Subject: A cleaning robot for rows of solar panels

Hello,

We supply cleaning equipment to firms that look after ground-mounted solar fields. Many of their sites are dusty and have no water, so we want to add a portable robot to our catalogue that brushes the panels dry. We expect to sell about 300 a year.

The usual row is four framed panels laid crosswise, 4 m from top edge to bottom edge. The robot should sweep that full depth in one pass as it travels along the row. Some rows are only 3.5 m deep, and some are 2 m, so the crew must be able to adapt it on site with hand tools. Rows run level and slope up to 30 degrees. Panel frames are 30 to 40 mm deep, and nothing may be fixed to them.

Two people bring it to the row and lift it on. It may weigh 70 kg at most, ready to work, and be 600 mm wide at most, to pass the gaps in the site fences. It travels in a van with a 3 m load floor and may be taken apart for that. A carrying handle must bear 300 N, and there must be a point for a safety rope that bears 600 N.

Cleaning speed should be at least 10 m a minute. One charge should last half an hour of full work, and the robot must also run from an outside DC supply of 24 to 33 V. The operator walks along the low edge and works it by radio. It has to stop by itself at the end of a row, and also if the radio link is lost.

It will live in dust, sun and the occasional shower, from -20 to +45 °C. We need IP65 for everything electrical.

Please let us see how you would go about it.

Kind regards,
Product manager, field equipment

The designer's answer:

**What the row asks for**

The machine has to reach across 4 m of glass, stay on a 30 degree slope, and travel sideways without anything fixed to the panels. I expect about 61 kg with the battery. On the steepest row the pull down the slope is 61 × 9.81 × sin 30° ≈ 300 N. Something must carry that all the time, and it must roll.

One way is to clasp the row between its top and bottom edges. But rows vary from 3.5 to 4 m, and a fixed gauge would jam wherever the panels are slightly out of line. I hang the robot from the top edge only. Two edge rollers under the head run on the side of the top panel frame, 150 N each. Their treads cover 6 to 34 mm below the glass, which suits frames 30 to 40 mm deep. If the force lands at the bottom of a tread, it acts 50 mm below the head's floor: 7.5 N m, or about 580 N in the M8 screw over the 13 mm radius of the stub's foot. That is little for an M8, and so is twice as much, if a skewed robot hangs on one roller. The rollers are acetal on aluminium hubs, and a cone below the tread leads them past the frame.

**Two brushes, so that the drag cancels**

A single brush would be lighter. With 7 N m at its shaft, though, it pushes with 7 / 0.07 = 100 N at the bristle tips, always along the row, helping one way and hindering the other. Two brushes that turn opposite ways cancel this. I coil one right-handed and the other left-handed, so both screw the dust down the slope.

Each brush is 140 mm across with its axis 65 mm above the glass, so the bristles reach 5 mm below the plane of the glass. Motors and brackets sit in slots with 8 mm of downward travel, to set the pressure and follow wear. Each brush has its own 250 W brushless gear motor in the head, in line with the shaft, at 300 rpm.

The wheels run between the rails and the brushes outside them. That gives 2 × (195 + 70) = 530 mm overall, with 5 mm between bristles and rails.

**Four metres that fit in a three-metre van**

A one-piece frame would be 4.33 m long, so the rails must split. I use two pairs of 2165 mm lengths of 20 × 40 slotted aluminium profile, set on edge. The slots take the brush brackets, cable clips and sliding parts without machining along the length. The upper half is about 2.6 m long with its joining bars left in. The lower brush sections pull off and travel loose.

The joint is worst off when two people lift the robot by its ends. Taking the weight as evenly spread over 4.65 m, the moment is 598 × 4.65 / 8 ≈ 350 N m. Shared by two rails, with about 40 mm between the tie below and the butting edges above, that is some 4.4 kN of pull in each. Short bars with set screws only align the rails, so under each joint I add a 300 mm steel tie bar in the slot and a fish plate outside it, clamped on the slot's lips by 14 M5 screws. Seven screws a side at 5 kN, two faces and a friction of 0.15 hold about 10 kN. Two screws a side also stand in holes through the rail, as pins if the clamp slips.

The frame still bends when lifted; with the weight spread as above, I estimate 5 degrees at the middle of the brush line. A rigid shaft joint would fight that. The link shaft therefore has a crowned tongue, 11.8 mm in a 12.1 mm square socket, that can rock. A support with four idle wheels carries the middle on the glass.

**A lower end that moves**

The lower wheels sit on a carriage that slides along the rails on steel bars and is clamped by set screws. It has 1610 mm of travel. To keep its wheels on the glass, it is set at least 270 mm above its lower stop for a 4 m row, and at least 770 mm for 3.5 m. For a 2 m row the lower rails, lower brush sections and middle support come off, and carriage, end brackets and cross member go on the upper rails.

**Driving both ends**

One motor with a long shaft would keep both ends in step, but that shaft would have to follow the sliding carriage. I put a 30 W gear motor at each end and keep them together by their encoders. Each gives 5 N m at 40 rpm. On 90 mm wheels that is 111 N an end, 222 N in all, at π × 0.09 × 40 = 11.3 m/min. Rolling takes perhaps 30 N, and if one brush stops, the other adds 100 N, so the motors have reserve. Grip isn't shown yet: 130 N needs a friction of at least 130 / (598 × cos 30°) = 0.25, and more for what the idle wheels carry. That is to be tested on dusty glass. A toothed belt drives the second axle, so all four wheels at that end grip.

Motor, coupling and axle must line up. The motor plate and the axle plate are dowelled to a common floor, with one round hole and one slot in each plate, so the dowels locate it without fighting each other. Axles run in sealed 6201 bearings in turned cartridges, and the driven ones also have a shaft seal on a hardened sleeve.

**Power, stops and cables**

Rated current is 2 × 12.3 + 2 × 1.7 = 28 A. A 21 Ah pack lasts 45 minutes at that. The peak is 56.4 A, under a 60 A fuse. A changeover switch selects the battery or the outside supply, so the socket is never live from the pack.

The battery box rides on the carriage, near the row's low edge. One cable runs under each rail to the head, with a spare turn on a tray behind the carriage for the length setting. Two stop buttons and the receiver's relay sit in one loop that drops the contactor and brakes the travel motors. Loss of radio opens the same loop. Ultrasonic sensors at both ends look for the edge of the row: the head's pair watch the frame, the carriage's pair the glass.

**Making 300 a year**

At this volume I avoid tools where I can. Housings are laser-cut aluminium plates screwed to a floor, with bent sheet covers. Rails are sawn, and shafts and hubs turned. Two parts earn a tool: the tyre, at 3,600 a year, and the box's hood, whose rounded shell is easily vacuum formed.

The head is built first on the upper rails, then the upper brush sections and middle support, the splice with the lower rails and brush sections, the carriage, and the end brackets and cross member. The hood goes on last. It slips under two hooks and is held by two thumb screws, so the battery is reached without tools.

**Check against the brief**

- Sweep of 4 m in one pass: met along the row, missed at its ends. The coils are 60 mm apart at each middle bearing, and splayed bristles narrow this to about 37 mm. With both bearings level, that strip would stay dusty on the third panel's upper edge, 12 to 48 mm below the joint of the middle frames. The right brush's bearing therefore sits 100 mm, one turn of coil, further up its rail, and each brush sweeps the other's gap, with 40 mm between the two gaps. That takes a 1.9 m and a 2.1 m section beside the two of 2 m. But the brushes are 390 mm apart, so only one of them passes over about the last 0.4 m at each end of the row, and its strip stays there. On a 2 m row the right brush ends 100 mm above the low edge, and at one end of the row that corner stays. Both misses are open: the buyer has still to say whether the crew may brush these spots by hand. If not, the middle bearings must become so slim that the bristles close over them, and the right brush needs a 2 m upper section for 2 m rows.
- Rows of 3.5 m and 2 m, hand tools: met for the frame; stowing the spare cable of a shorter row on the tray is to be tested. On a 3.5 m row the frame stands out about 0.8 m past the low edge. The brushes turn there too, and their ends also pass the edge of a 4 m row, within the operator's reach. Guarding them is missed: a guard that is set to the row's depth must enclose them past the glass, inside the 600 mm width. How it shifts by 0.5 m past the brush brackets, and closes under the bristles without touching the panel frames, is still to be worked out.
- Slope of 30 degrees, frames of 30 to 40 mm: met by the rollers' load and tread. There is no holding brake, so the row must be level along its length, as stated.
- Mass: met, 61 kg against 70; the guard, sensor arms and third button must stay within the other 9 kg. Width: met, 530 mm against 600, which leaves the guard and the sensor arms 35 mm a side.
- Lifting on by two people: not shown. Each has about 31 kg, and at 30 degrees the top edge of a 4 m row lies 2 m above the low one. How they get the head up there is to be worked out and tried.
- Van floor of 3 m: met, 2.6 m.
- Handle 300 N: a bar under the cover spreads it, and eight M3 screws take about 38 N each; to be tested. Rope 600 N: to be tested. The eye bolt is rated for 140 kg, but the plate that holds it is still to be proved.
- Speed: met, 11.3 m/min. Half an hour a charge: met, 45 minutes with a new, warm pack. At -20 °C it is to be tested: half an hour takes 14 of the 21 Ah.
- Outside supply of 24 to 33 V: met by the ratings of the brush drivers, contactor and sensors; the control board's converter and motor bridge are to be tested.
- Stop at the row's end: missed. I estimate 32 mm to stop, and the carriage's sensors look 39 mm ahead of its axles, so the margin is thin. The robot could run off and fall, so these sensors must look further ahead, on arms past the brushes. A stop at once would then leave 20 to 40 mm at the row's end unswept, so the robot must first run on that far by its encoders. Each arm has to clear a brush that stands 135 mm above the glass, and hold its sensor steady where no bristle crosses the beam. Its shape and the way of its lead are still to be worked out, and the stop is then to be tested.
- Stop on loss of radio: met by the relay. The head's button is out of reach from the low edge, and the box's lies over 0.4 m up the glass and faces up the slope, so while it runs the operator's stop is the remote. A wired stop within reach is missed: a third button must go into the loop, on the cross member, where the operator can reach it. Its lead has to reach the box wherever the carriage is set, and come off with the cross member; how is still to be worked out.
- IP65, sun and -20 to +45 °C: to be tested, the sun also on tyres and bristles. The motor bridge on the control board is the warmest spot, an estimated 143 °C against a limit of 150 with 75 °C inside the housing.

The model below doesn't have the guard, the sensor arms or the third button yet. I won't release it until all three are in, the open points above are settled and the tests named there are passed.

design.py (build123d, millimetres) builds the pieces and their assembly, and ends with product, the parts list, where each made piece names the folder of its shop programs. Its other words: bodies: what moves as one, the first standing still; joins: how the copies of a body hold; joints: a tree, each at 0 in the pose drawn; holds_by: the pair that keeps a setting, or hand, or load; stops: copies that meet at the end of a range; couples: gears, screws, belts and cables; rolls: how it runs on the floor; cables: drawn only; order: each copy with the way it comes from, and how far; show: about six seconds of the product at work; along: threaded on before the wire is fixed; yearly: how many are made in a year; spec: the ratings, loads, sizes and flows of such a product; drives: what moves each axis. Part 1 of 3:

FILE: design.py
"""Twin-brush solar panel cleaning robot, 2 x 2.0 m. x runs along the row, y up the slope, z out of the glass; heights are measured from the glass."""
import math
from collections import defaultdict
from functools import cache

from build123d import *


X, Y, Z = Vector(1, 0, 0), Vector(0, 1, 0), Vector(0, 0, 1)
SIDES = (-1, 1)
LOW = (Align.CENTER, Align.CENTER, Align.MIN)
CLEAR = {3: 3.4, 4: 4.5, 5: 5.5, 8: 9}  # clearance holes for metric screws
LEAD_IN = 0.5
EDGE_BREAK = 0.3  # on the cut edges of plates and covers

# Rails: 20 x 40 profile with 6 mm slots
CELL, RAIL_L, RAIL_EDGE, RAIL_CORE, RAIL_TAP = 20, 2165, 1.5, 4.2, 15
SLOT_MOUTH, SLOT_LIP, SLOT_W, SLOT_KNEE, SLOT_DEEP = 6.2, 1.6, 11, 3.3, 6.1
RAIL_X, RAIL_Z = 110, 55
RAIL_IN, RAIL_OUT = RAIL_X - CELL / 2, RAIL_X + CELL / 2
LOW_SLOT, HIGH_SLOT = RAIL_Z - CELL / 2, RAIL_Z + CELL / 2
RAIL_SCREWS = [(s * RAIL_X, z) for s in SIDES for z in (LOW_SLOT, HIGH_SLOT)]
SPLICE_L, SPLICE_W, SPLICE_T, SPLICE_NOSE, SPLICE_RISE, SPLICE_BEVEL = 100, 10, 3.3, 5.9, 1.2, 1.3
SPLICE_SCREWS = (-35, -15, 15, 35)
TIE_L, TIE_SCREWS = 300, [s * x for s in SIDES for x in range(15, 150, 20)]  # in the bottom slots, takes the pull when the robot is carried by its ends
FISH_W, FISH_T = 16, 5  # a fish plate under each tie bar; the two are screwed together on the slot's lips
SHEAR_SCREWS, SHEAR_HOLE = (35, 55), 5.3  # so far from the splice, longer screws stand in holes through the rail's lower core
SLIDE_BAR_L, SLIDE_AHEAD = 370, 25  # carries the carriage in an inner slot
SLIDE_PLAY, SLIDE_NOSE, SLIDE_BEVEL = 0.5, 5.8, 1.7  # bar and cleats run free of an extruded slot that is 0.2 off its size
SLIDE_RISE = SLOT_LIP + SLIDE_PLAY
SLIDE_CLAMPS = (320, 336)  # set screws, in the open behind the box
END_WASHER = (15, 5.3, 1)  # ISO 7093, spans the slot of the cross member
CLEAT_LEG, CLEAT_T, CLEAT_L, CLEAT_HOLE = 25, 3, 20, 16
NUT_L, NUT_W, NUT_T, NUT_NECK = 10, 5.8, 3.1, 1.3  # hammer nut for slot 6

# Stations along the slope
HEAD_Y, CARRIAGE_Y, TAIL_BRACKET_Y = 2050, -2040, -2065  # the brackets are set to leave each brush section 2 mm of end play; drawn closed up
SPLICE_Y = HEAD_Y - RAIL_L
TAIL_Y = SPLICE_Y - RAIL_L
SLIDE_DOWN = 80  # how far the carriage can be set below its place

# Wheels
WHEEL_D, TYRE_W, TYRE_EDGE, TYRE_CROWN = 90, 45, 8, 0.5
AXLE_X, AXLE_Z = 47.5, WHEEL_D / 2
HUB_L, BOSS_D = 49, 20
HUB_D, HUB_W, HUB_EDGE = 78, 33, 2  # core under the tread
HUB_HOLES, HUB_HOLE_D, HUB_PCD = 6, 8, 62  # the tyre is moulded through them, which keys it
AXLE_D, AXLE_SEAT, AXLE_FREE = 12, 12.01, 11.97  # m5 under the bearings, a slip fit elsewhere
KEY_W, KEY_L, KEY_SINK, KEYWAY_TO, SPARE_KEYWAY_L = 4, 36, 2.5, 7.8, 18  # DIN 6885
CLIP_T, CLIP_GROOVE, CLIP_SLOT = 1, 11.5, 1.1  # DIN 471 12 x 1

# Bearing cartridge and axles, measured from the back of the flange
BEARING_D, BEARING_SEAT, BEARING_W, BEARING_SPLIT = 32, 32.01, 10, 18.4  # 6201-2RS C3 in an H7 seat
SPACER_D, SPACER_BORE, SPACER_L = 17, 12.1, 8
SLEEVE_D, SLEEVE_BORE, SLEEVE_L = 31.9, 27, 7.9  # between the outer rings
FLANGE_D, FLANGE_T, FLANGE_PCD, NOSE_BORE, NOSE_D, CARTRIDGE_L, LIP_D, LIP_T = 58, 6, 49, 40, 39.96, 37, 27, 2
FLANGE_FLAT = 22  # from the axis, to clear the floor
BELT_TAKE_UP, SEAT_PLAY = 1, 0.2  # the right cartridge of a driven pair slides so far each way, to tension the belt
RING_T, RING_GROOVE, RING_SLOT = 1.2, 33.7, 1.3  # DIN 472 32 x 1.2
SEAT_END = LIP_T + 2 * BEARING_W + SPACER_L
SHAFT_SEAL_W, SHAFT_SEAL_GRIP = 5, 0.2  # DIN 3760 AS 17 x 32 x 5, in the nose of each driven cartridge; its rubber is so much over size
SEAL_SLEEVE_TIP, SEAL_SLEEVE_LEAD = 15.5, 1.5  # the lips run on a hardened sleeve, which stands in for the spacer there
NOSE_WHEEL = SEAT_END + SPACER_L + HUB_L / 2
BACK_WHEEL = LIP_T - SPACER_L - HUB_L / 2
PULLEY_AT, DRIVE_KEY_AT, SPARE_KEYWAY_AT = -6, -27, 153
# from, to, keys, faces that circlips bear on with the side that they lie on
AXLES = {"Drive axle": (-48, 170, (DRIVE_KEY_AT, NOSE_WHEEL, NOSE_WHEEL + HUB_L), ((LIP_T, -1), (NOSE_WHEEL + 1.5 * HUB_L, 1))),
         "Middle axle": (-59, 91, (BACK_WHEEL, NOSE_WHEEL), ((BACK_WHEEL - HUB_L / 2, -1), (NOSE_WHEEL + HUB_L / 2, 1)))}

# Edge rollers, measured down from their top faces. They run on the side of the top panel frame and keep the whole head off the row
ROLLERS = [(s * 160, 25) for s in SIDES]
ROLLER_D, ROLLER_FACE, ROLLER_L, ROLLER_TIP = 90, 28, 52, 44  # the cone leads the roller past the frame and shrouds its axle
ROLLER_GAP, STUB_FOOT, STUB_FOOT_L, STUB_END, STUB_TAP = 22, 26, 21, 34, 16  # the rollers run under the bristles
ROLLER_SEAT, ROLLER_FLANGE, ROLLER_RECESS, ROLLER_PCD = 31.98, 62, 62.5, 50  # the bearings sit N7 in an aluminium hub, and the roller is screwed to its flange
SHIELD_D, SHIELD_T = 18, 1  # the hub closes in on the axle under its foot, which keeps sand off the bearings

# Brushes
BRUSH_D, BRUSH_TURNS, BRUSH_PITCH, BRUSH_X = 140, 20, 100, 195
BRUSH_Z = HIGH_SLOT  # above the wheel axles, so that the wheels reach the glass
BRUSH_DROP = 8  # motors and brackets go so far down in slots, to set the pressure and follow wear
TUFTS, TUFT_ROOT, TUFT_TIP = 40, (2.6, 4), (9.5, 26)
STRIP_W, STRIP_H, COLLAR_D, COLLAR_L = 8, 7, 40, 24
TUBE_D, TUBE_WALL, TUBE_L, PIN_D = 32, 1.5, 2000, 5
PLUG_D, PLUG_L, PLUG_FLANGE, PLUG_PIN = 28.6, 44, 5, 32
SOCKET, SOCKET_PILOT, SOCKET_L, PLUG_BORE = 12.1, 12.5, 26, 20
DRIVE_BORE, DRIVE_BORE_L = 15.1, 32  # slides on the motor's keyed shaft
SECTION_L, SECTION_GAP = TUBE_L + 2 * PLUG_FLANGE, 25
SECTION_Y = SECTION_GAP + SECTION_L / 2
PIN_AT = SECTION_L / 2 - PLUG_PIN
RAISED = {-1: 0, 1: BRUSH_PITCH}  # the right brush's middle bearing sits one turn of coil higher, so that each brush sweeps the other's gap
SHAFT_D, SHAFT_FIT, SHAFT_COLLAR, TONGUE, TONGUE_L = 15, 14.98, 20, 12, 26
KNUCKLE, KNUCKLE_L, CROWN_AT, CROWN_R = 11.8, 18, 10, 18  # the link shaft's upper tongue is crowned and under size, so that the brush line bends 8 degrees with the frame
WAIST_D, WAIST_L, WAIST_CONE, WAIST_R = 10, 5, 3, 1  # behind it, to clear the socket's mouth
SHAFT_KEY_W, SHAFT_KEY_SINK, SHAFT_KEYWAY_TO = 5, 3, 9.8  # DIN 6885
UNIT_L, UNIT_W, UNIT_BOLTS, UNIT_FOOT, UNIT_BOSS, UNIT_H, UNIT_RING, UNIT_SCREW = 67, 42, 53, 6.5, 13, 18.5, 22, 16  # KFL002
UNIT_WASHER = 1.6
BRACKET_W, BRACKET_T, BRACKET_TIP, BRACKET_ROUND, SHAFT_HOLE = 30, 6, 233, 8, 18
ROOT_L, ROOT_DROP, ROOT_SLOT = 30, 15, 6  # the root reaches down to the low slot, where a driver passes under the brush shaft
STUD_D, STUD_L, STUD_RELIEF, STUD_NECK, WASHER_D, WASHER_T = 10, 20, 3, 8, 25, 2
# Shafts are measured from the end of the brush that they plug into
LINK_COLLAR, LINK_SHAFT_L = SECTION_GAP - UNIT_H - BRACKET_T / 2, 2 * SECTION_GAP
TAIL_COLLAR = -TAIL_BRACKET_Y - BRACKET_T / 2 - UNIT_H - SECTION_Y - SECTION_L / 2
TAIL_SHAFT_L = TAIL_COLLAR + UNIT_H + BRACKET_T + 1

# Housings: half width, top, sloped corner, length. y is measured from the outside of the face plate
HEAD, CARRIAGE = (250, 140, 30, 265), (99, 100, 20, 245)
WALL, FLOOR_T, FLOOR_Z, SKIN, BEND_R = 8, 6, 16, 2, 2
DECK = FLOOR_Z + FLOOR_T
SKIRT_Z = FLOOR_Z - 1  # the covers end in a drip edge
FLOOR_LIP, SINK_D = 2, 9  # the floors stand out past the plates, round the countersinks for ISO 10642 M4
DOWEL_D, DOWEL_L, DOWEL_HOLE = 4, 12, 8  # ISO 2338 m6 in H7; they line each travel motor up with its axle
DOWEL_SLOT = 1  # a plate's left dowel places it; the right one stands in a slot so much longer than wide, and only keeps it square
FLOOR_PLAY, COVER_PLAY, COVER_HOLE = 0.2, 0.5, 4  # room for bends and paint
SEAL_GAP, SEAL_T = 2, 3  # foam on the rims and sills of the carriage and under the head's lid
SILL_T, SILL_H, SILL_PLAY = 5, 8, 0.2  # a bar along each side of the carriage's floor
BULKHEAD_Y = 90
MOTOR_PLATE = (81, 50)  # the carriage's bulkhead
COVER_SCREWS = {HEAD: (40, 110, 175, 245), CARRIAGE: (20, 122, 225)}
EDGE_TAP = {3: 9, 4: 11, 5: 14}
COVER_SCREW_Z = FLOOR_Z + FLOOR_T / 2
SUPPORT_TOP = RAIL_Z + CELL
CLEAT_BOLTS, RUNNER_BOLTS = ([(s * (RAIL_IN - play - CLEAT_HOLE), HIGH_SLOT) for s in SIDES] for play in (0, SLIDE_PLAY))
HANDLE_Y, HANDLE_SPAN, HANDLE_D, HANDLE_H, HANDLE_BEND = 175, 128, 14, 29, 18
BAR_L, BAR_W, BAR_T = 420, 25, 10  # under the handle
TRAY_W, TRAY_END, TRAY_WINDOW = 150, 430, (70, 130, 10)  # the carriage's floor runs on as a tray for spare cable
TIE_AT, TIE_SLOT, TIE_BAND = (50, 405), (6, 24), (20, 1.5)  # straps on the tray
SPARE_AT, SPARE_D, SPARE_RISE, SPARE_LEAVES = (37.5, 345), 64, 11, 330  # a spare turn of each trunk lies on the tray, and leaves over itself toward the box

# Inside the head. Two cheeks tie face, floor and back together. The brush motors stand outside them in open bays;
# between them, behind the bulkhead and under a lid, lies the sealed bay
CHEEK_X, BAY_TOP = 136, 114
CHEEK_MID = CHEEK_X + WALL / 2
CHEEK_SCREWS, BULKHEAD_SCREWS = (35, 65, 95), (50, 95)  # heights
LEDGE, LEDGE_SCREWS, LEDGE_SCREW_Z, LEDGE_TAP_IN = (12, 16), (-73, 0, 73), 105, 7  # a sill on the back carries the lid
LID_T, LID_LAP, LID_ALONG, LID_ACROSS = 3, 3, (108, 172, 236), (-110, -37, 37, 110)
MOTOR_WINDOW, AIR_WINDOW = (174, 216, 6), (152, 228, 60, 245)  # in the floor: x from and to, y from and to
VENT_SLOT, VENT_XS, VENT_Z = (10, 62), (163, 181, 199, 217), 70  # in the back

# Drives
PULLEY_TEETH, PULLEY_OD, PULLEY_FLANGE, PULLEY_HUB, PULLEY_HUB_L, PULLEY_FACE, PULLEY_RIM = 24, 37.05, 42, 27, 8, 17, 1.5  # HTD 5M
BELT_PITCH, BELT_W, BELT_BACK, BELT_LAND = 5, 15, 1.17, 0.57
BELT_TOOTH = ((0.58, 1.94), (1.07, 1.6), (1.44, 0.97), (1.8, 0))
# outside, hub length, jaw length, bore, key width, keyway to
TRAVEL_COUPLING, TRAVEL_COUPLING_Y = (30, 11, 13, AXLE_D, KEY_W, KEYWAY_TO), 49
# gearbox diameter and length, can diameter and length, pilot, bolt circle, shaft length, screws
TRAVEL_MOTOR, BRUSH_MOTOR = (42, 55, 42, 65, 25, 35, 25, 4), (80, 58, 76, 100, 40, 70, 35, 5)
MOTOR_TAP, PILOT_H, OUTLET_AT, OUTLET_H = 10, 3, 26, 4
SHOULDER_D, SHOULDER_H, SHAFT_KEY_L, MOTOR_WASHER = 20, 5, 25, 1  # at the brush motor's shaft
MOTOR_Y = BULKHEAD_Y + WALL
DRIVE_NOSE = HEAD_Y + WALL - SHOULDER_H - SECTION_Y - SECTION_L / 2

# Box, about its middle
BOX_W, BOX_L, BOX_H, BOX_CORNER, BOX_EDGE, BOX_Y = 200, 380, 95, 14, 8, 120
HOOD_T, HOOD_DRAFT = 2, 3  # draft
BASE_W, BASE_L, BASE_T, BASE_CORNER = 194, 374, 6, 11.5
FRAME_W, FRAME_REAR, FRAME_T, FRAME_CORNER, INSERT_HOLE, INSERT_DEEP = 14, 24, 10, 5, 6, 8.5  # the holes are blind
GASKET_W, GASKET_T, REBATE_DEEP = 8, 4, 2.7  # soft foam, squeezed by a third when the frame stands on the base
HOOK_STEM, HOOK_FLAT, HOOK_HEAD, HOOK_H, HOOK_PLAY, HOOK_LEAD = 8, 16, 20, 14, 0.3, 1.2  # the frame's near bar slips under two hooks
HOOK_SLIP, BASE_SHORT = 1.5, 1  # in frost the hood shrinks toward its screws: the hooks' stems and the base's near end stand back by so much
HOOKS = [(s * 65, FRAME_W + HOOK_STEM / 2 + HOOK_SLIP - BASE_L / 2) for s in SIDES]
HOOD_SCREWS = [(s * 62, 178.5) for s in SIDES]  # thumb screws under the far end, outside the gasket
BASE_SCREWS = [(s * 68, y) for s in SIDES for y in (-80, 100)]
PANEL_Z, PANEL_PLAY, PANEL_SEAL, SQUEEZE, NECK_L = 50, 0.3, 1.5, 0.3, 16  # far wall
SMALL_NECK, LARGE_NECK, STOP_X, ISOLATOR_X, SOCKET_X = 22, 30, 0, -58, 58
PANEL_HOLES = {STOP_X: SMALL_NECK + PANEL_PLAY, ISOLATOR_X: SMALL_NECK + PANEL_PLAY, SOCKET_X: LARGE_NECK + PANEL_PLAY}
BACKING = (160, 56, 6)  # a plate inside the far wall, clamped by the three panel units
STOP_BLOCK, ISOLATOR_BLOCK, RING_H = (38, 20, 30), (48, 48, 38), 15
STOP_DEEP, ISOLATOR_DEEP, SOCKET_DEEP = HOOD_T + SKIN + RING_H + STOP_BLOCK[2], HOOD_T + SKIN + RING_H + ISOLATOR_BLOCK[2], NECK_L + SQUEEZE - PANEL_SEAL  # where their terminals lie

# Electrics
BATTERY, BATTERY_Y, BATTERY_SOCKET = (150, 136, 72), -80, (45, 50)
STRAP_W, STRAP_L, STRAP_PLAY, STRAP_WASHER = 50, 174, 0.3, 0.8
PAD_T, PAD_SQUEEZED = 3, 2.7  # soft, thermally conductive silicone, which leads the pack's heat into the base
STRAP_H = PAD_SQUEEZED + BATTERY[2]
STRAP_SCREWS = [(s * 15, t * 80) for s in SIDES for t in SIDES]
BOARD, BOARD_T, BOARD_CORNER = (110, 70), 1.6, 3
STANDOFF, STANDOFF_AF, STANDOFF_THREAD, STANDOFF_RELIEF = 8, 5.5, 6, 0.75
BOARD_HOLES = [(s * 50, t * 30) for s in SIDES for t in SIDES]
HEAD_BOARD, CARRIAGE_BOARD = Pos(35, 172), Pos(40, 165) * Rot(0, 0, 90)
BRIDGE_AT, THERMAL_PAD_W, THERMAL_PAD_T = (-32, 12), 18, 10  # very soft silicone gap filler, 3 W/m K, squeezed under each board's bridge, leads its heat into the floor
# sockets on the board, by what plugs into them
SOCKETS = {"left sensor": (-33, -27), "right sensor": (-20, -27), "harness": (18, -26), "motor": (-29, 27), "left driver": (0, 27), "right driver": (20, 27)}
SOCKET_H, TALL_SOCKETS, HARNESS_PITCH = 7, {"motor": 10.2, "harness": 12.8}, 4.2
EAR_T, TERMINAL_PITCH, TERMINAL_IN = 4.5, 9, 5
# body length, width, height, distance between the two screws
UNITS = {"Brush driver": (96, 60, 28, 106), "Fuse block": (76, 40, 24, 86), "Contactor": (48, 36, 36, 58), "Fuse holder": (36, 26, 24, 46), "Receiver": (32, 22, 14, 42),
         "Terminal strip": (22, 24, 14, 32)}
BOX_UNITS = {"Fuse block": (0, 100), "Contactor": (-44, 40), "Fuse holder": (30, 28), "Receiver": (54, 60), "Terminal strip": (-60, 72)}
DRIVER_AT = (158, 80)  # on a cheek
SENSOR_D, SENSOR_L, SENSOR_OUT, SENSOR_NUT = 12, 50, 19, 6
ANGLE_FOOT, ANGLE_LEG, ANGLE_L, ANGLE_SCREWS = 30, 48, 22, (12, 24)
SENSOR_AT, SENSOR_SLOT, SENSOR_HOLE = 32, (30, 36), 12.5  # the head's sensors are set to the middle of a panel frame 30 to 40 deep
HEAD_SENSOR, CARRIAGE_SENSOR = (228, 28), (87, 53)  # heels of the right brackets
TRUNK_D, TRUNK_Z, PLUG_Z, TRUNK_NOTCH, CABLE_BEND = 10, 28, 24.5, (12, 12, 4), 3.15  # cables bend at so many diameters
LARGE_GLAND, SMALL_GLAND = 16, 12
GLANDS = {LARGE_GLAND: (10, 19, 15.2, 21.2, 25), SMALL_GLAND: (6, 15, 12, 16.8, 22)}  # bore, across flats, neck, cap, length
BULKHEAD_GLAND, MOTOR_GLAND, SENSOR_GLAND, CARRIAGE_GLAND, BOX_GLAND = (100, 40), (230, BRUSH_Z), (230, 38), (45, 38), (17, 152)
ROPE_EYE, HEAD_STOP, HEAD_VENT, BOX_VENT, CARRIAGE_VENT = (0, 45), (45, 78), (-45, 82), (-64, 140), (0, 60)
HARNESS_D, HARNESS_GLAND, HARNESS_HOLE, HARNESS_LOOP = 10, (0, 64), 18, 60  # from the box into the carriage, where its service loop reaches forward to that y
STRIPPED, CORE_RING = 6, 3  # sheath left behind a gland; how the cores lie in it
CLIPS_Y, PLUG_Y = (2030, 1520, 1010, 500, -320, -610, -900, -1190), 150
TRUNK_PLUG_D, TRUNK_PLUG_L, SPIGOT_D, SPIGOT_L = 18, 50, 16, 8
UNDER_FISH_Z = 21.5  # the trunks pass under the fish plates' screws

# The lead of an outside supply turns back over the tray, runs in clips under the right rail, and is gripped by a P-clip at the rail's end,
# from where it leaves the row's low edge behind the brushes. More clips are twisted in when the carriage stands higher
SUPPLY_D, SUPPLY_Z, SUPPLY_CLIPS_Y, ANCHOR_Y = 15, 25.5, (-1730, -1950, -2150), TAIL_Y + 18
P_CLIP_W, P_CLIP_T, P_CLIP_BEND, P_CLIP_GAP, P_CLIP_HOLE, P_CLIP_SCREW, P_CLIP_END = 12, 0.8, 1.5, 0.2, 5.3, 14.5, 20.5
LINER_W, LINER_T, LINER_ARC = 14.4, 1.5, 293


def seat(origin, z=Z, x=None):
    """A place whose z, and x, point as given."""
    return Plane(origin, x_dir=x, z_dir=z).location


def circle_of_four(centre, pcd):
    step = pcd / 2 * math.cos(math.radians(45))
    return [(centre[0] + s * step, centre[1] + t * step) for s in SIDES for t in SIDES]


def shifted(centre, points):
    return [(centre[0] + x, centre[1] + y) for x, y in points]


def both_sides(point):
    return [(s * point[0], point[1]) for s in SIDES]


def board_holes(place):
    return [tuple((place * Pos(*hole)).position)[:2] for hole in BOARD_HOLES]


def ears(centre, unit):
    return shifted(centre, [(s * UNITS[unit][3] / 2, 0) for s in SIDES])


def turned(outline):
    """The half section of a round piece, as (diameter, z) corners."""
    with BuildSketch(Plane.XZ) as half:
        Polygon(*[(d / 2, z) for d, z in outline], align=None)
    return half.sketch


# ---------------------------------------------------------------- frame

def rail_section():
    floor = SLOT_W / 2 - SLOT_DEEP + SLOT_KNEE
    slot = [(SLOT_MOUTH / 2, 0), (SLOT_MOUTH / 2, -SLOT_LIP), (SLOT_W / 2, -SLOT_LIP), (SLOT_W / 2, -SLOT_KNEE), (floor, -SLOT_DEEP)]
    void = [(CELL / 2 - 1.8, floor), (SLOT_DEEP, floor), (floor, SLOT_DEEP)]
    void += [(-u, v) for u, v in void[::-1]]
    mouths = [Location((0, s * CELL), 90 - s * 90) for s in SIDES] + [Location((s * CELL / 2, t * CELL / 2), -s * 90) for s in SIDES for t in SIDES]
    with BuildSketch() as section:
        RectangleRounded(CELL, 2 * CELL, RAIL_EDGE)
        with Locations(*mouths):
            Polygon(*slot[::-1], *[(-u, v) for u, v in slot], align=None, mode=Mode.SUBTRACT)
        Polygon(*void, *[(u, -v) for u, v in void[::-1]], align=None, mode=Mode.SUBTRACT)
        with GridLocations(0, CELL, 1, 2):
            Circle(RAIL_CORE / 2, mode=Mode.SUBTRACT)
    return section.sketch


def make_rail():
    with BuildPart() as rail:
        extrude(rail_section(), amount=RAIL_L)
        with Locations((0, 0, 0), (0, 0, RAIL_L - RAIL_TAP)), GridLocations(0, CELL, 1, 2):
            Cylinder(2.5, RAIL_TAP, align=LOW, mode=Mode.SUBTRACT)  # M5 in both ends: with one section, the cross member closes the upper rails
        with Locations(*[seat((0, -CELL / 2, RAIL_L - z), Y) for z in SHEAR_SCREWS]):
            Cylinder(SHEAR_HOLE / 2, CELL / 2, mode=Mode.SUBTRACT)
    return rail.part


def make_cross_member():
    with BuildPart() as member:
        extrude(rail_section(), amount=RAIL_OUT, both=True)
        with Locations(*[seat((0, z - RAIL_Z, x), X) for x, z in RAIL_SCREWS]):
            Cylinder(CLEAR[5] / 2, CELL, mode=Mode.SUBTRACT)
    return member.part


def slot_bar(length, screws, rise=SPLICE_RISE, nose=SPLICE_NOSE, bevel=SPLICE_BEVEL):
    half = [(SPLICE_W / 2 - bevel, -SPLICE_T), (SPLICE_W / 2, bevel - SPLICE_T), (SPLICE_W / 2, 0), (nose / 2, 0), (nose / 2, rise)]
    with BuildPart() as bar:
        with BuildSketch(Plane.YZ):
            Polygon(*half, *[(-u, v) for u, v in half[::-1]], align=None)
        extrude(amount=length / 2, both=True)
        with Locations(*[(x, 0, rise) for x in screws]):
            Hole(2.5)
    return bar.part


SLIDE_MIDDLE = SLIDE_BAR_L / 2 - SLIDE_AHEAD
SLIDE_SCREWS = [y - SLIDE_MIDDLE for y in (-CLEAT_HOLE, CARRIAGE[3] + CLEAT_HOLE, *SLIDE_CLAMPS)]


def make_splice_bar():
    return slot_bar(SPLICE_L, SPLICE_SCREWS)


def make_tie_bar():
    return slot_bar(TIE_L, TIE_SCREWS)


def make_fish_plate():
    with BuildPart() as bar:
        Box(TIE_L, FISH_W, FISH_T, align=LOW)
        with Locations(*[(x, 0) for x in TIE_SCREWS]):
            Hole(CLEAR[5] / 2)
    return bar.part


def make_slide_bar():
    return slot_bar(SLIDE_BAR_L, SLIDE_SCREWS, SLIDE_RISE, SLIDE_NOSE, SLIDE_BEVEL)


def make_cleat():
    with BuildPart() as cleat:
        with BuildSketch():
            Rectangle(CLEAT_LEG, CLEAT_T, align=Align.MIN)
            Rectangle(CLEAT_T, CLEAT_LEG, align=Align.MIN)
        extrude(amount=CLEAT_L / 2, both=True)
        with Locations(seat((CLEAT_HOLE, 0, 0), Y), seat((0, CLEAT_HOLE, 0), X)):
            Cylinder(CLEAR[5] / 2, CLEAT_T, align=LOW, mode=Mode.SUBTRACT)
    return cleat.part


BRACKET_TAPS = [(BRUSH_X + s * UNIT_BOLTS / 2, 0) for s in SIDES]


def make_brush_bracket():
    top, low = BRACKET_W / 2, -BRACKET_W / 2 - ROOT_DROP
    with BuildPart() as bracket:
        with BuildSketch() as flat:
            Polygon((RAIL_OUT, low), (RAIL_OUT + ROOT_L, low), (RAIL_OUT + ROOT_L + ROOT_DROP, -top), (BRACKET_TIP, -top), (BRACKET_TIP, top), (RAIL_OUT, top), align=None)
            fillet(flat.vertices().group_by(Axis.X)[-1], BRACKET_ROUND)
            with Locations((RAIL_OUT + CLEAT_HOLE, LOW_SLOT - BRUSH_Z + BRUSH_DROP / 2)):
                SlotCenterToCenter(BRUSH_DROP, ROOT_SLOT, rotation=90, mode=Mode.SUBTRACT)
        extrude(amount=BRACKET_T)
        with Locations((BRUSH_X, 0)):
            Hole(SHAFT_HOLE / 2)
        with Locations(*BRACKET_TAPS):
            Hole(3)
    return bracket.part


def make_sensor_bracket():
    with BuildPart() as bracket:
        with BuildSketch() as angle:
            Rectangle(ANGLE_FOOT, SKIN, align=Align.MIN)
            Rectangle(SKIN, ANGLE_LEG, align=Align.MIN)
            fillet(angle.vertices().sort_by_distance((SKIN, SKIN))[0], BEND_R)
            fillet(angle.vertices().sort_by_distance((0, 0))[0], BEND_R + SKIN)
        extrude(amount=ANGLE_L / 2, both=True)
        with Locations(*[seat((x, 0, 0), Y) for x in ANGLE_SCREWS]):
            Cylinder(CLEAR[4] / 2, SKIN, align=LOW, mode=Mode.SUBTRACT)
        with BuildSketch(Plane.YZ), Locations((sum(SENSOR_SLOT) / 2, 0)):
            SlotCenterToCenter(SENSOR_SLOT[1] - SENSOR_SLOT[0], SENSOR_HOLE)
        extrude(amount=SKIN, mode=Mode.SUBTRACT)
    return bracket.part


def head_sensor(side):
    """The place of a bracket under the head's floor; its sensor faces the side of the top panel frame."""
    return seat((side * HEAD_SENSOR[0], HEAD_SENSOR[1], FLOOR_Z), -X, Y)


def carriage_sensor(side):
    """The place of a bracket on the carriage's back; its sensor faces the glass squarely, ahead of the wheels."""
    return seat((side * CARRIAGE_SENSOR[0], CARRIAGE[3], CARRIAGE_SENSOR[1]), X, -Z)


def sensor_axis(bracket, side):
    """Where a sensor passes through its bracket, with z toward its lead."""
    return bracket(side) * seat((SKIN / 2, SENSOR_AT, 0), X if bracket is head_sensor else -X)


def bracket_feet(bracket):
    return [(bracket(side) * Pos(x, 0, 0)).position for side in SIDES for x in ANGLE_SCREWS]


# ---------------------------------------------------------------- plates and covers

def gable(housing, inset, foot=DECK):
    """A housing's outline with its sloped corners, so far inside the cover's outer face."""
    half, top, slope = housing[0] - inset, housing[1] - inset, housing[2] - inset * (2 - math.sqrt(2))
    with BuildSketch() as outline:
        Polygon((-half, foot), (half, foot), (half, top - slope), (half - slope, top), (slope - half, top), (-half, top - slope), align=None)
        fillet([v for v in outline.vertices() if v.Y > foot + 1], max(BEND_R + SKIN - inset, BEND_R))
    return outline.sketch


AXLE_CENTRES = [(s * AXLE_X, AXLE_Z) for s in SIDES]
BRUSH_CENTRES = [(s * BRUSH_X, BRUSH_Z) for s in SIDES]
LEFT_BOLTS, RIGHT_BOLTS = (circle_of_four(c, FLANGE_PCD) for c in AXLE_CENTRES)
TRAVEL_BOLTS = circle_of_four(AXLE_CENTRES[0], TRAVEL_MOTOR[5])
BRUSH_BOLTS = [p for c in BRUSH_CENTRES for p in circle_of_four(c, BRUSH_MOTOR[5])]
CHEEK_BOLTS = [(s * CHEEK_MID, z) for s in SIDES for z in CHEEK_SCREWS]
BULKHEAD_MID, BAY_END = BULKHEAD_Y + WALL / 2, HEAD[3] - WALL
BULKHEAD_BOLTS = [(BULKHEAD_MID, z) for z in BULKHEAD_SCREWS]
LEDGE_BOLTS = [(x, LEDGE_SCREW_Z) for x in LEDGE_SCREWS]
LID_SCREWS = [(s * CHEEK_MID, y) for s in SIDES for y in LID_ALONG] + [(x, y) for x in LID_ACROSS for y in (BULKHEAD_MID, BAY_END - LEDGE_TAP_IN)]

# The plates that stand on a floor: where the middle of each foot lies, and its screws and its two dowels along it
FEET = {"Head face": (WALL / 2, (-235, -82, 0, 82, 235), (-72, 72)),
        "Head bulkhead": (BULKHEAD_MID, (-120, -81, -14, 50, 120), (-71, 71)),
        "Head back": (HEAD[3] - WALL / 2, (-235, -82, 0, 82, 235), ()),
        "Head cheek": (CHEEK_MID, (30, 75, 120, 165, 212), ()),
        "Carriage face": (WALL / 2, (-82, 0, 82), (-72, 72)),
        "Carriage bulkhead": (BULKHEAD_MID, (-81, -14), (-71, -24)),
        "Carriage back": (CARRIAGE[3] - WALL / 2, (-72, 0, 72), ())}


def under(name, dowels=False):
    """Where a plate's screws, or its dowels, lie in the floor."""
    line, row = FEET[name][0], FEET[name][2 if dowels else 1]
    return [p for u in row for p in (both_sides((line, u)) if name == "Head cheek" else [(u, line)])]


def floor_half(housing):
    return housing[0] - SKIN - FLOOR_PLAY


def floor_holes(name, housing):
    plates = [p for p in FEET if p.startswith(name)]
    return dict(sinks=[p for plate in plates for p in under(plate)], reams=[p for plate in plates for p in under(plate, True)],
                edges=[((s * floor_half(housing), y, FLOOR_T / 2), (-s, 0, 0), 3) for s in SIDES for y in COVER_SCREWS[housing]])


def rim_taps(ends, heights, along_top):
    """M5 into both ends of a wall of the sealed bay, and M4 into its top."""
    return [((u, z, WALL / 2), (-s, 0, 0), 5) for u, s in zip(ends, SIDES) for z in heights] + [((u, BAY_TOP, WALL / 2), (0, -1, 0), 4) for u in along_top]


# width, travel, direction, middles
BELT_SLOTS = [(NOSE_BORE + SEAT_PLAY, 2 * BELT_TAKE_UP, 0, AXLE_CENTRES[1:]), (CLEAR[4], 2 * BELT_TAKE_UP, 0, RIGHT_BOLTS)]
BRUSH_SLOTS = [(d, BRUSH_DROP, 90, shifted((0, -BRUSH_DROP / 2), centres)) for d, centres in ((BRUSH_MOTOR[4] + SEAT_PLAY, BRUSH_CENTRES), (CLEAR[5], BRUSH_BOLTS))]

# The holes of each plate. bores: H7, with a lead-in at z = 0; cuts and drills: plain; taps: through; sinks: countersunk at z = 0; reams: for dowels; edges: tapped into the rim
HOLES = {
    "Head face": dict(bores={NOSE_BORE: AXLE_CENTRES[:1]}, drills={CLEAR[4]: LEFT_BOLTS, CLEAR[5]: RAIL_SCREWS + CHEEK_BOLTS}, slots=BELT_SLOTS + BRUSH_SLOTS),
    "Head bulkhead": dict(bores={TRAVEL_MOTOR[4]: AXLE_CENTRES[:1]}, drills={CLEAR[4]: TRAVEL_BOLTS}, taps={LARGE_GLAND: both_sides(BULKHEAD_GLAND)},
                          edges=rim_taps((-CHEEK_X, CHEEK_X), BULKHEAD_SCREWS, LID_ACROSS)),
    "Head back": dict(cuts={SMALL_NECK + PANEL_PLAY: [HEAD_STOP]}, drills={CLEAR[4]: LEDGE_BOLTS, CLEAR[5]: CHEEK_BOLTS}, taps={8: [ROPE_EYE], SMALL_GLAND: [HEAD_VENT]}),
    "Head cheek": dict(drills={CLEAR[5]: BULKHEAD_BOLTS}, taps={4: ears(DRIVER_AT, "Brush driver"), SMALL_GLAND: [SENSOR_GLAND], LARGE_GLAND: [MOTOR_GLAND]},
                       edges=rim_taps((WALL, BAY_END), CHEEK_SCREWS, LID_ALONG)),
    "Head floor": dict(cuts={CLEAR[8]: ROLLERS}, taps={3: board_holes(HEAD_BOARD), 4: [(p.X, p.Y) for p in bracket_feet(head_sensor)]}, **floor_holes("Head", HEAD)),
    "Carriage face": dict(bores={NOSE_BORE: AXLE_CENTRES[:1]}, drills={CLEAR[4]: LEFT_BOLTS}, taps={5: RUNNER_BOLTS}, slots=BELT_SLOTS),
    "Carriage bulkhead": dict(bores={TRAVEL_MOTOR[4]: AXLE_CENTRES[:1]}, drills={CLEAR[4]: TRAVEL_BOLTS}),
    "Carriage back": dict(taps={4: [(p.X, p.Z) for p in bracket_feet(carriage_sensor)], 5: RUNNER_BOLTS, SMALL_GLAND: [*both_sides(CARRIAGE_GLAND), CARRIAGE_VENT]}),
    "Carriage floor": dict(taps={3: board_holes(CARRIAGE_BOARD)}, **floor_holes("Carriage", CARRIAGE)),
    "Middle support": dict(bores={NOSE_BORE: AXLE_CENTRES}, drills={CLEAR[4]: LEFT_BOLTS + RIGHT_BOLTS, CLEAR[5]: CLEAT_BOLTS}),
    "Box base": dict(drills={CLEAR[5]: HOOD_SCREWS},
                     taps={4: BASE_SCREWS + HOOKS + shifted((0, BATTERY_Y), STRAP_SCREWS) + [p for u, c in BOX_UNITS.items() for p in ears(c, u)],
                           SMALL_GLAND: [BOX_VENT], LARGE_GLAND: [*both_sides(BOX_GLAND), HARNESS_GLAND]}),
}
FINE_PITCH = {LARGE_GLAND: 1.5, SMALL_GLAND: 1.5}


def plate(outline, thickness, bores=None, cuts=None, drills=None, taps=None, slots=(), sinks=(), reams=(), edges=(), foot=(None, (), ())):
    with BuildPart() as piece:
        extrude(outline, amount=thickness)
        for width, travel, angle, centres in slots:
            with BuildSketch(), Locations(*centres):
                SlotCenterToCenter(travel, width, rotation=angle)
            extrude(amount=thickness, mode=Mode.SUBTRACT)
        for d, centres in (bores or {}).items():
            with Locations(*[seat(c, -Z) for c in centres]):
                CounterSinkHole(d / 2, d / 2 + LEAD_IN, counter_sink_angle=90)
        for centre in sinks:
            with Locations(seat(centre, -Z)):
                CounterSinkHole(CLEAR[4] / 2, SINK_D / 2, counter_sink_angle=90)
        for holes in (cuts, drills, taps, reams and {DOWEL_D: reams}):
            for d, centres in (holes or {}).items():
                with Locations(*centres):
                    Hole(d / 2)
        blind = [(at, along, thread, EDGE_TAP[thread]) for at, along, thread in edges]
        blind += [((u, DECK, WALL / 2), Y, d, depth) for row, d, depth in ((foot[1], 4, EDGE_TAP[4]), (foot[2][:1], DOWEL_D, DOWEL_HOLE)) for u in row]
        for at, along, d, depth in blind:
            with Locations(seat(at, along)):
                Cylinder(d / 2, depth, align=LOW, mode=Mode.SUBTRACT)
        for u in foot[2][1:]:
            with BuildSketch(seat((u, DECK, WALL / 2), Y, X)):
                SlotCenterToCenter(DOWEL_SLOT, DOWEL_D)
            extrude(amount=DOWEL_HOLE, mode=Mode.SUBTRACT)
    return piece.part


def standing_plate(name, outline):
    return plate(outline, WALL, foot=FEET[name], **HOLES[name])


def oblong(left, right, bottom, top):
    with BuildSketch() as outline:
        Polygon((left, bottom), (right, bottom), (right, top), (left, top), align=None)
    return outline.sketch


def make_head_face():
    width, height, radius = TRUNK_NOTCH
    with BuildSketch() as outline:
        add(gable(HEAD, SKIN + COVER_PLAY))
        with Locations(*both_sides((RAIL_X, DECK))):
            RectangleRounded(width, 2 * height, radius, mode=Mode.SUBTRACT)  # ways for the trunks, and drains for the belt's bay
    return standing_plate("Head face", outline.sketch)


def make_head_bulkhead():
    return standing_plate("Head bulkhead", oblong(-CHEEK_X, CHEEK_X, DECK, BAY_TOP))


def make_head_cheek():
    return standing_plate("Head cheek", oblong(WALL, BAY_END, DECK, BAY_TOP))


def make_head_back():
    with BuildSketch() as outline:
        add(gable(HEAD, SKIN + COVER_PLAY))
        with Locations(*[p for x in VENT_XS for p in both_sides((x, VENT_Z))]):
            SlotOverall(VENT_SLOT[1], VENT_SLOT[0], rotation=90, mode=Mode.SUBTRACT)
    return standing_plate("Head back", outline.sketch)


def floor_outline(housing):
    return oblong(-floor_half(housing), floor_half(housing), -FLOOR_LIP, housing[3] + FLOOR_LIP)


def make_head_floor():
    (near, far, front), (inner, outer, middle, rear) = MOTOR_WINDOW, AIR_WINDOW
    with BuildSketch() as window:
        add(oblong(near, far, front, rear))
        add(oblong(inner, outer, middle, rear))
        fillet(window.vertices(), BEND_R)
    with BuildSketch() as outline:
        add(floor_outline(HEAD))
        add(window.sketch, mode=Mode.SUBTRACT)
        mirror(window.sketch, Plane.YZ, mode=Mode.SUBTRACT)
    return plate(outline.sketch, FLOOR_T, **HOLES["Head floor"])


def make_head_sill():
    deep, high = LEDGE
    with BuildPart() as bar:
        Box(2 * CHEEK_X, deep, high, align=(Align.CENTER, Align.MAX, Align.MAX))
        with Locations(*[seat((x, 0, LEDGE_SCREW_Z - BAY_TOP), Y) for x in LEDGE_SCREWS]):
            Hole(2)
        with Locations(*[(x, -LEDGE_TAP_IN, 0) for x in LID_ACROSS]):
            Hole(2, depth=EDGE_TAP[4])
    return bar.part


def lid_outline():
    half = CHEEK_X + WALL + LID_LAP
    return oblong(-half, half, BULKHEAD_Y - LID_LAP, BAY_END - COVER_PLAY)


def make_bay_lid():
    return plate(lid_outline(), LID_T, cuts={CLEAR[4]: LID_SCREWS})


def make_lid_gasket():
    with BuildSketch() as outline:
        add(lid_outline())
        add(oblong(LID_LAP - CHEEK_X, CHEEK_X - LID_LAP, MOTOR_Y + LID_LAP, BAY_END - LEDGE[0] - LID_LAP), mode=Mode.SUBTRACT)
    return plate(outline.sketch, SEAL_T, cuts={CLEAR[4]: LID_SCREWS})


def make_carriage_face():
    return standing_plate("Carriage face", gable(CARRIAGE, SKIN + SEAL_GAP))


def make_carriage_bulkhead():
    width, height = MOTOR_PLATE
    return standing_plate("Carriage bulkhead", oblong(-AXLE_X - width / 2, width / 2 - AXLE_X, DECK, DECK + height))


def make_carriage_back():
    return standing_plate("Carriage back", gable(CARRIAGE, SKIN + SEAL_GAP))


def make_carriage_floor():
    with BuildSketch() as outline:
        add(floor_outline(CARRIAGE))
        add(oblong(-TRAY_W / 2, TRAY_W / 2, CARRIAGE[3], TRAY_END))
        fillet(outline.vertices().group_by(Axis.Y)[-1], TRAY_WINDOW[2])
        with Locations((0, (CARRIAGE[3] + TRAY_END) / 2)):
            RectangleRounded(*TRAY_WINDOW, mode=Mode.SUBTRACT)
        with Locations(*both_sides(TIE_AT)):
            RectangleRounded(*TIE_SLOT, 1, mode=Mode.SUBTRACT)
    return plate(outline.sketch, FLOOR_T, **HOLES["Carriage floor"])


def make_carriage_sill():
    with BuildPart() as bar:
        Box(SILL_T, CARRIAGE[3] - 2 * (WALL + SILL_PLAY), SILL_H, align=LOW)
    return bar.part


def make_middle_support():
    with BuildSketch() as outline:
        add(oblong(-RAIL_IN, RAIL_IN, FLOOR_Z, SUPPORT_TOP))
        chamfer(outline.vertices().group_by(Axis.Y)[0], RAIL_Z - CELL - FLOOR_Z)
    return plate(outline.sketch, WALL, **HOLES["Middle support"])


COVER_HOLES = {HEAD: {CLEAR[5]: [(s * HANDLE_SPAN / 2, HANDLE_Y) for s in SIDES]},
               CARRIAGE: {CLEAR[4]: shifted((0, BOX_Y), BASE_SCREWS), HARNESS_HOLE: shifted((0, BOX_Y), [HARNESS_GLAND])}}


def cover(housing, brushed=False):
    with BuildPart() as sheet:
        with BuildSketch(Plane.XZ.offset(-COVER_PLAY)):
            add(gable(housing, 0, SKIRT_Z))
            add(gable(housing, SKIN, 0), mode=Mode.SUBTRACT)
        extrude(amount=2 * COVER_PLAY - housing[3])
        if brushed:
            cut_faces = sheet.faces().filter_by(Plane.XZ) + sheet.faces().group_by(Axis.Z)[0]
            chamfer([edge for edge in cut_faces.edges() if not math.isclose(edge.length, SKIN)], EDGE_BREAK)
        for d, centres in COVER_HOLES[housing].items():
            with Locations(*[(x, y, housing[1]) for x, y in centres]):
                Hole(d / 2)
        with Locations(*[seat((0, y, COVER_SCREW_Z), X) for y in COVER_SCREWS[housing]]):
            Cylinder(COVER_HOLE / 2, 2 * housing[0], mode=Mode.SUBTRACT)
    return sheet.part


def make_head_cover():
    return cover(HEAD, brushed=True)  # too long for the tumbler: its cut edges are deburred with a brush before it is bent


def make_carriage_cover():
    return cover(CARRIAGE)


def make_handle_bar():
    with BuildPart() as bar:
        Box(BAR_L, BAR_W, BAR_T, align=LOW)
        with GridLocations(HANDLE_SPAN, 0, 2, 1):
            Hole(CLEAR[5] / 2)
    return bar.part


# ---------------------------------------------------------------- box

def hood_body(inset):
    with BuildPart() as body:
        with BuildSketch():
            RectangleRounded(BOX_W - 2 * inset, BOX_L - 2 * inset, BOX_CORNER - inset)
        extrude(amount=BOX_H - inset, taper=HOOD_DRAFT)
        fillet(body.edges().group_by(Axis.Z)[-1], BOX_EDGE - inset)
    return body.part


def far_wall(x):
    """A place on the outside of the hood's far wall."""
    draft = math.radians(HOOD_DRAFT)
    return seat((x, BOX_L / 2 - PANEL_Z * math.tan(draft), PANEL_Z), (0, math.cos(draft), math.sin(draft)), X)


def make_hood():
    with BuildPart() as hood:
        add(hood_body(0))
        add(hood_body(HOOD_T), mode=Mode.SUBTRACT)
        for x, d in PANEL_HOLES.items():
            with Locations(far_wall(x)):
                Hole(d / 2, depth=2 * HOOD_T)
    return hood.part


BACKING_HOLES = {d: [(x, 0) for x in PANEL_HOLES if PANEL_HOLES[x] == d] for d in PANEL_HOLES.values()}


def make_backing_plate():
    with BuildSketch() as outline:
        RectangleRounded(*BACKING)
    return plate(outline.sketch, SKIN, cuts=BACKING_HOLES)


def base_outline(short=0):
    with BuildSketch() as outline:
        with Locations((0, short / 2)):
            RectangleRounded(BASE_W, BASE_L - short, BASE_CORNER)
    return outline.sketch


def frame_window(wider=0):
    with BuildSketch() as window:
        with Locations((0, (FRAME_W - FRAME_REAR) / 2)):
            RectangleRounded(BASE_W - 2 * (FRAME_W - wider), BASE_L - FRAME_W - FRAME_REAR + 2 * wider, FRAME_CORNER + wider)
    return window.sketch


def make_box_base():
    return plate(base_outline(BASE_SHORT), BASE_T, **HOLES["Box base"])


def make_hood_frame():
    with BuildPart() as frame:
        extrude(base_outline(), amount=FRAME_T)
        extrude(frame_window(), amount=FRAME_T, mode=Mode.SUBTRACT)
        extrude(frame_window(GASKET_W), amount=REBATE_DEEP, mode=Mode.SUBTRACT)
        with Locations(*HOOD_SCREWS):
            Cylinder(INSERT_HOLE / 2, INSERT_DEEP, align=LOW, mode=Mode.SUBTRACT)
    return frame.part


def make_box_gasket():
    with BuildPart() as gasket:
        extrude(frame_window(GASKET_W), amount=GASKET_T)
        extrude(frame_window(), amount=GASKET_T, mode=Mode.SUBTRACT)
    return gasket.part


HOOK_UNDER = HOOK_H - FRAME_T - HOOK_PLAY
HOOK_OUTLINE = [(HOOK_HEAD, 0), (HOOK_HEAD, HOOK_UNDER - HOOK_LEAD), (HOOK_FLAT, HOOK_UNDER), (HOOK_STEM, HOOK_UNDER), (HOOK_STEM, HOOK_H)]


def make_hood_hook():
    """Its head lies on z = 0."""
    with BuildPart() as hook:
        revolve(turned([(CLEAR[4], 0), *HOOK_OUTLINE, (CLEAR[4], HOOK_H)]), Axis.Z)
    return hook.part


def make_battery_pad():
    with BuildPart() as pad:
        with BuildSketch():
            RectangleRounded(BATTERY[0], BATTERY[1], 5)
        extrude(amount=PAD_T)
    return pad.part

def make_battery_strap():
    leg = BATTERY[1] / 2 + STRAP_PLAY
    half = [(STRAP_L / 2, 0), (STRAP_L / 2, SKIN), (leg + SKIN, SKIN), (leg + SKIN, STRAP_H + SKIN)]
    with BuildPart() as strap:
        with BuildSketch(Plane.YZ) as hat:
            Polygon(*half, *[(-u, v) for u, v in half[::-1]], (-leg, 0), (-leg, STRAP_H), (leg, STRAP_H), (leg, 0), align=None)
            corners = [v for v in hat.vertices() if abs(v.X) < STRAP_L / 2 - 1]
            fillet([v for v in corners if 1 < v.Y < STRAP_H + 1], BEND_R)
            fillet([v for v in hat.vertices() if abs(v.X) < leg + SKIN + 0.1 and not 1 < v.Y < STRAP_H + 1], BEND_R + SKIN)
        extrude(amount=STRAP_W / 2, both=True)
        with Locations(*STRAP_SCREWS):
            Hole(CLEAR[4] / 2)
    return strap.part


def make_control_board():
    with BuildSketch() as outline:
        RectangleRounded(*BOARD, BOARD_CORNER)
    return plate(outline.sketch, BOARD_T, drills={3.2: BOARD_HOLES})


def make_thermal_pad():
    with BuildPart() as pad:
        with BuildSketch():
            RectangleRounded(THERMAL_PAD_W, THERMAL_PAD_W, 2)
        extrude(amount=THERMAL_PAD_T)
    return pad.part


# ---------------------------------------------------------------- wheels and axles

def make_wheel_hub():
    c = LEAD_IN
    half = [(HUB_D, HUB_W / 2 - HUB_EDGE), (HUB_D - 2 * HUB_EDGE, HUB_W / 2), (BOSS_D, HUB_W / 2), (BOSS_D, HUB_L / 2), (AXLE_D + 2 * c, HUB_L / 2), (AXLE_D, HUB_L / 2 - c)]
    with BuildPart() as hub:
        revolve(turned(half + [(d, -z) for d, z in half[::-1]]), Axis.Z)
        Box(KEYWAY_TO, KEY_W, HUB_L, align=(Align.MIN, Align.CENTER, Align.CENTER), mode=Mode.SUBTRACT)
        with PolarLocations(HUB_PCD / 2, HUB_HOLES):
            Hole(HUB_HOLE_D / 2)
    return hub.part


def tyre_body():
    shoulder = WHEEL_D / 2 - TYRE_CROWN * 2
    with BuildPart() as body:
        with BuildSketch(Plane.XZ) as half:
            with BuildLine():
                Polyline((shoulder, TYRE_W / 2), (0, TYRE_W / 2), (0, -TYRE_W / 2), (shoulder, -TYRE_W / 2))
                ThreePointArc((shoulder, -TYRE_W / 2), (WHEEL_D / 2, 0), (shoulder, TYRE_W / 2))
            make_face()
            fillet(half.vertices().group_by(Axis.X)[-1], TYRE_EDGE)
        revolve(axis=Axis.Z)
    return body.part


def make_tyre():
    hub = make_wheel_hub()
    with BuildPart() as tyre:
        add(tyre_body())
        add(hub, mode=Mode.SUBTRACT)
        Cylinder(BOSS_D / 2, TYRE_W, mode=Mode.SUBTRACT)
    return tyre.part


def make_bearing_cartridge():
    c, end = LEAD_IN, CARTRIDGE_L
    with BuildPart() as cartridge:
        revolve(turned([(LIP_D, 0), (FLANGE_D, 0), (FLANGE_D, FLANGE_T), (NOSE_D, FLANGE_T), (NOSE_D, end - c), (NOSE_D - 2 * c, end), (BEARING_SEAT + 2 * c, end), (BEARING_SEAT, end - c),
                        (BEARING_SEAT, SEAT_END + RING_SLOT), (RING_GROOVE, SEAT_END + RING_SLOT), (RING_GROOVE, SEAT_END), (BEARING_SEAT, SEAT_END), (BEARING_SEAT, LIP_T), (LIP_D, LIP_T)]), Axis.Z)
        with Locations((-FLANGE_FLAT, 0)):
            Box(FLANGE_D, FLANGE_D, FLANGE_T, align=(Align.MAX, Align.CENTER, Align.MIN), mode=Mode.SUBTRACT)
        with Locations(*circle_of_four((0, 0), FLANGE_PCD)):
            Hole(2)
    return cartridge.part


ROLLER_SCREWS = circle_of_four((0, 0), ROLLER_PCD)
ROLLER_BORE = [(ROLLER_RECESS, 0), (ROLLER_RECESS, FLANGE_T), (NOSE_BORE + 2 * LEAD_IN, FLANGE_T), (NOSE_BORE, FLANGE_T + LEAD_IN), (NOSE_BORE, ROLLER_L)]


def make_edge_roller():
    with BuildPart() as roller:
        revolve(turned([*ROLLER_BORE[::-1], (ROLLER_D, 0), (ROLLER_D, ROLLER_FACE), (ROLLER_TIP, ROLLER_L)]), Axis.Z)
        with Locations(*[(x, y, FLANGE_T) for x, y in ROLLER_SCREWS]):
            Cylinder(2, EDGE_TAP[4], align=LOW, mode=Mode.SUBTRACT)
    return roller.part


def make_roller_hub():
    c, end = LEAD_IN, STUB_END
    with BuildPart() as hub:
        revolve(turned([(SHIELD_D, 0), (ROLLER_FLANGE, 0), (ROLLER_FLANGE, FLANGE_T), (NOSE_D, FLANGE_T), (NOSE_D, end - c), (NOSE_D - 2 * c, end), (ROLLER_SEAT + 2 * c, end), (ROLLER_SEAT, end - c),
                        (ROLLER_SEAT, SEAT_END + RING_SLOT), (RING_GROOVE, SEAT_END + RING_SLOT), (RING_GROOVE, SEAT_END), (ROLLER_SEAT, SEAT_END), (ROLLER_SEAT, LIP_T), (LIP_D, LIP_T),
                        (LIP_D, SHIELD_T), (SHIELD_D, SHIELD_T)]), Axis.Z)
        with Locations(*[seat(centre, -Z) for centre in ROLLER_SCREWS]):
            CounterSinkHole(CLEAR[4] / 2, SINK_D / 2, counter_sink_angle=90)
    return hub.part


def make_seal_sleeve():
    with BuildPart() as sleeve:
        revolve(turned([(SPACER_BORE, 0), (SPACER_D, 0), (SPACER_D, SPACER_L - SEAL_SLEEVE_LEAD), (SEAL_SLEEVE_TIP, SPACER_L), (SPACER_BORE, SPACER_L)]), Axis.Z)
    return sleeve.part


def make_axle_spacer():
    with BuildPart() as spacer:
        Cylinder(SPACER_D / 2, SPACER_L, align=LOW)
        Hole(SPACER_BORE / 2)
    return spacer.part


def make_outer_spacer():
    with BuildPart() as sleeve:
        Cylinder(SLEEVE_D / 2, SLEEVE_L, align=LOW)
        Hole(SLEEVE_BORE / 2)
    return sleeve.part


def keyway(at, length, width, floor):
    """A closed keyway on the +x side of a shaft along z."""
    with BuildPart() as slot:
        with BuildSketch(Plane.YZ.offset(floor)):
            with Locations((0, at)):
                SlotOverall(length, width, rotation=90)
        extrude(amount=width)
    return slot.part


def axle(name):
    start, end, keys, clips = AXLES[name]
    c = LEAD_IN
    with BuildPart() as rod:
        revolve(turned([(0, start), (AXLE_FREE - 2 * c, start), (AXLE_FREE, start + c), (AXLE_FREE, LIP_T), (AXLE_SEAT, LIP_T), (AXLE_SEAT, SEAT_END), (AXLE_FREE, SEAT_END),
                        (AXLE_FREE, end - c), (AXLE_FREE - 2 * c, end), (0, end)]), Axis.Z)
        for z, side in clips:
            with BuildSketch(Plane.XY.offset(z)):
                Circle(AXLE_D)
                Circle(CLIP_GROOVE / 2, mode=Mode.SUBTRACT)
            extrude(amount=side * CLIP_SLOT, mode=Mode.SUBTRACT)
        for z, length in axle_keyways(name):
            add(keyway(z, length, KEY_W, AXLE_D / 2 - KEY_SINK), mode=Mode.SUBTRACT)
    return rod.part


def axle_keyways(name):
    return [(z, KEY_L) for z in AXLES[name][2]] + [(SPARE_KEYWAY_AT, SPARE_KEYWAY_L)] * (name == "Drive axle")


def make_drive_axle():
    return axle("Drive axle")


def make_middle_axle():
    return axle("Middle axle")


STUB_SHOULDER = [(SPACER_D, LIP_T), (SPACER_D, STUB_FOOT_L - ROLLER_GAP), (STUB_FOOT, STUB_FOOT_L - ROLLER_GAP)]


def make_roller_axle():
    """A stub that stands still, screwed under the head's floor."""
    c, top, groove = LEAD_IN, -ROLLER_GAP, SEAT_END + CLIP_SLOT
    with BuildPart() as stub:
        revolve(turned([(0, STUB_END), (AXLE_FREE - 2 * c, STUB_END), (AXLE_FREE, STUB_END - c), (AXLE_FREE, groove), (CLIP_GROOVE, groove), (CLIP_GROOVE, SEAT_END),
                        (AXLE_SEAT, SEAT_END), (AXLE_SEAT, LIP_T), *STUB_SHOULDER, (STUB_FOOT, top), (0, top)]), Axis.Z)
        with Locations((0, 0, top)):
            Cylinder(4, STUB_TAP, align=LOW, mode=Mode.SUBTRACT)
    return stub.part


# ---------------------------------------------------------------- brushes

def brush_tube(more=0):
    """A tube that is so much longer than TUBE_L."""
    with BuildPart() as tube:
        with BuildSketch():
            Circle(TUBE_D / 2)
            Circle(TUBE_D / 2 - TUBE_WALL, mode=Mode.SUBTRACT)
        extrude(amount=(TUBE_L + more) / 2, both=True)
        with Locations(*[seat((0, 0, s * (PIN_AT + more / 2)), Y) for s in SIDES]):
            Cylinder(PIN_D / 2, TUBE_D + 1, mode=Mode.SUBTRACT)
    return tube.part


def make_brush_tube():
    return brush_tube()


def make_short_brush_tube():
    return brush_tube(-BRUSH_PITCH)


def make_long_brush_tube():
    return brush_tube(BRUSH_PITCH)


def plug_body(start, bore, length):
    c = LEAD_IN
    with BuildPart() as plug:
        revolve(turned([(bore, start), (TUBE_D, start), (TUBE_D, PLUG_FLANGE), (PLUG_D, PLUG_FLANGE), (PLUG_D, PLUG_L - 2 * c), (PLUG_D - 4 * c, PLUG_L),
                        (PLUG_BORE, PLUG_L), (PLUG_BORE, start + length), (bore, start + length)]), Axis.Z)
        with Locations(seat((0, 0, PLUG_PIN), Y)):
            Cylinder(PIN_D / 2, PLUG_D + 1, mode=Mode.SUBTRACT)
    return plug.part


def make_brush_plug():
    with BuildPart() as plug:
        add(plug_body(0, SOCKET_PILOT, SOCKET_L))
        Cone(SOCKET_PILOT / 2 + LEAD_IN, SOCKET_PILOT / 2, LEAD_IN, align=LOW, mode=Mode.SUBTRACT)
        Box(SOCKET, SOCKET, SOCKET_L, align=LOW, mode=Mode.SUBTRACT)
    return plug.part


def make_drive_plug():
    with BuildPart() as plug:
        add(plug_body(-DRIVE_NOSE, DRIVE_BORE, DRIVE_BORE_L))
        with Locations((0, 0, -DRIVE_NOSE)):
            Box(SHAFT_KEYWAY_TO, SHAFT_KEY_W, DRIVE_NOSE + PLUG_L, align=(Align.MIN, Align.CENTER, Align.MIN), mode=Mode.SUBTRACT)
    return plug.part


TONGUE_NOSE = 2  # lead-in, down to 1 mm under the size across the flats


def shaft_outline(tongue, collar, rest):
    return [(0, -tongue), (SHAFT_FIT - 2 * TONGUE_NOSE, -tongue), (SHAFT_FIT, TONGUE_NOSE - tongue), (SHAFT_FIT, 0), (SHAFT_COLLAR, 0), (SHAFT_COLLAR, collar), (SHAFT_FIT, collar), *rest]


LINK_END, STUD_END = LINK_SHAFT_L + TONGUE_L, TAIL_SHAFT_L + STUD_L
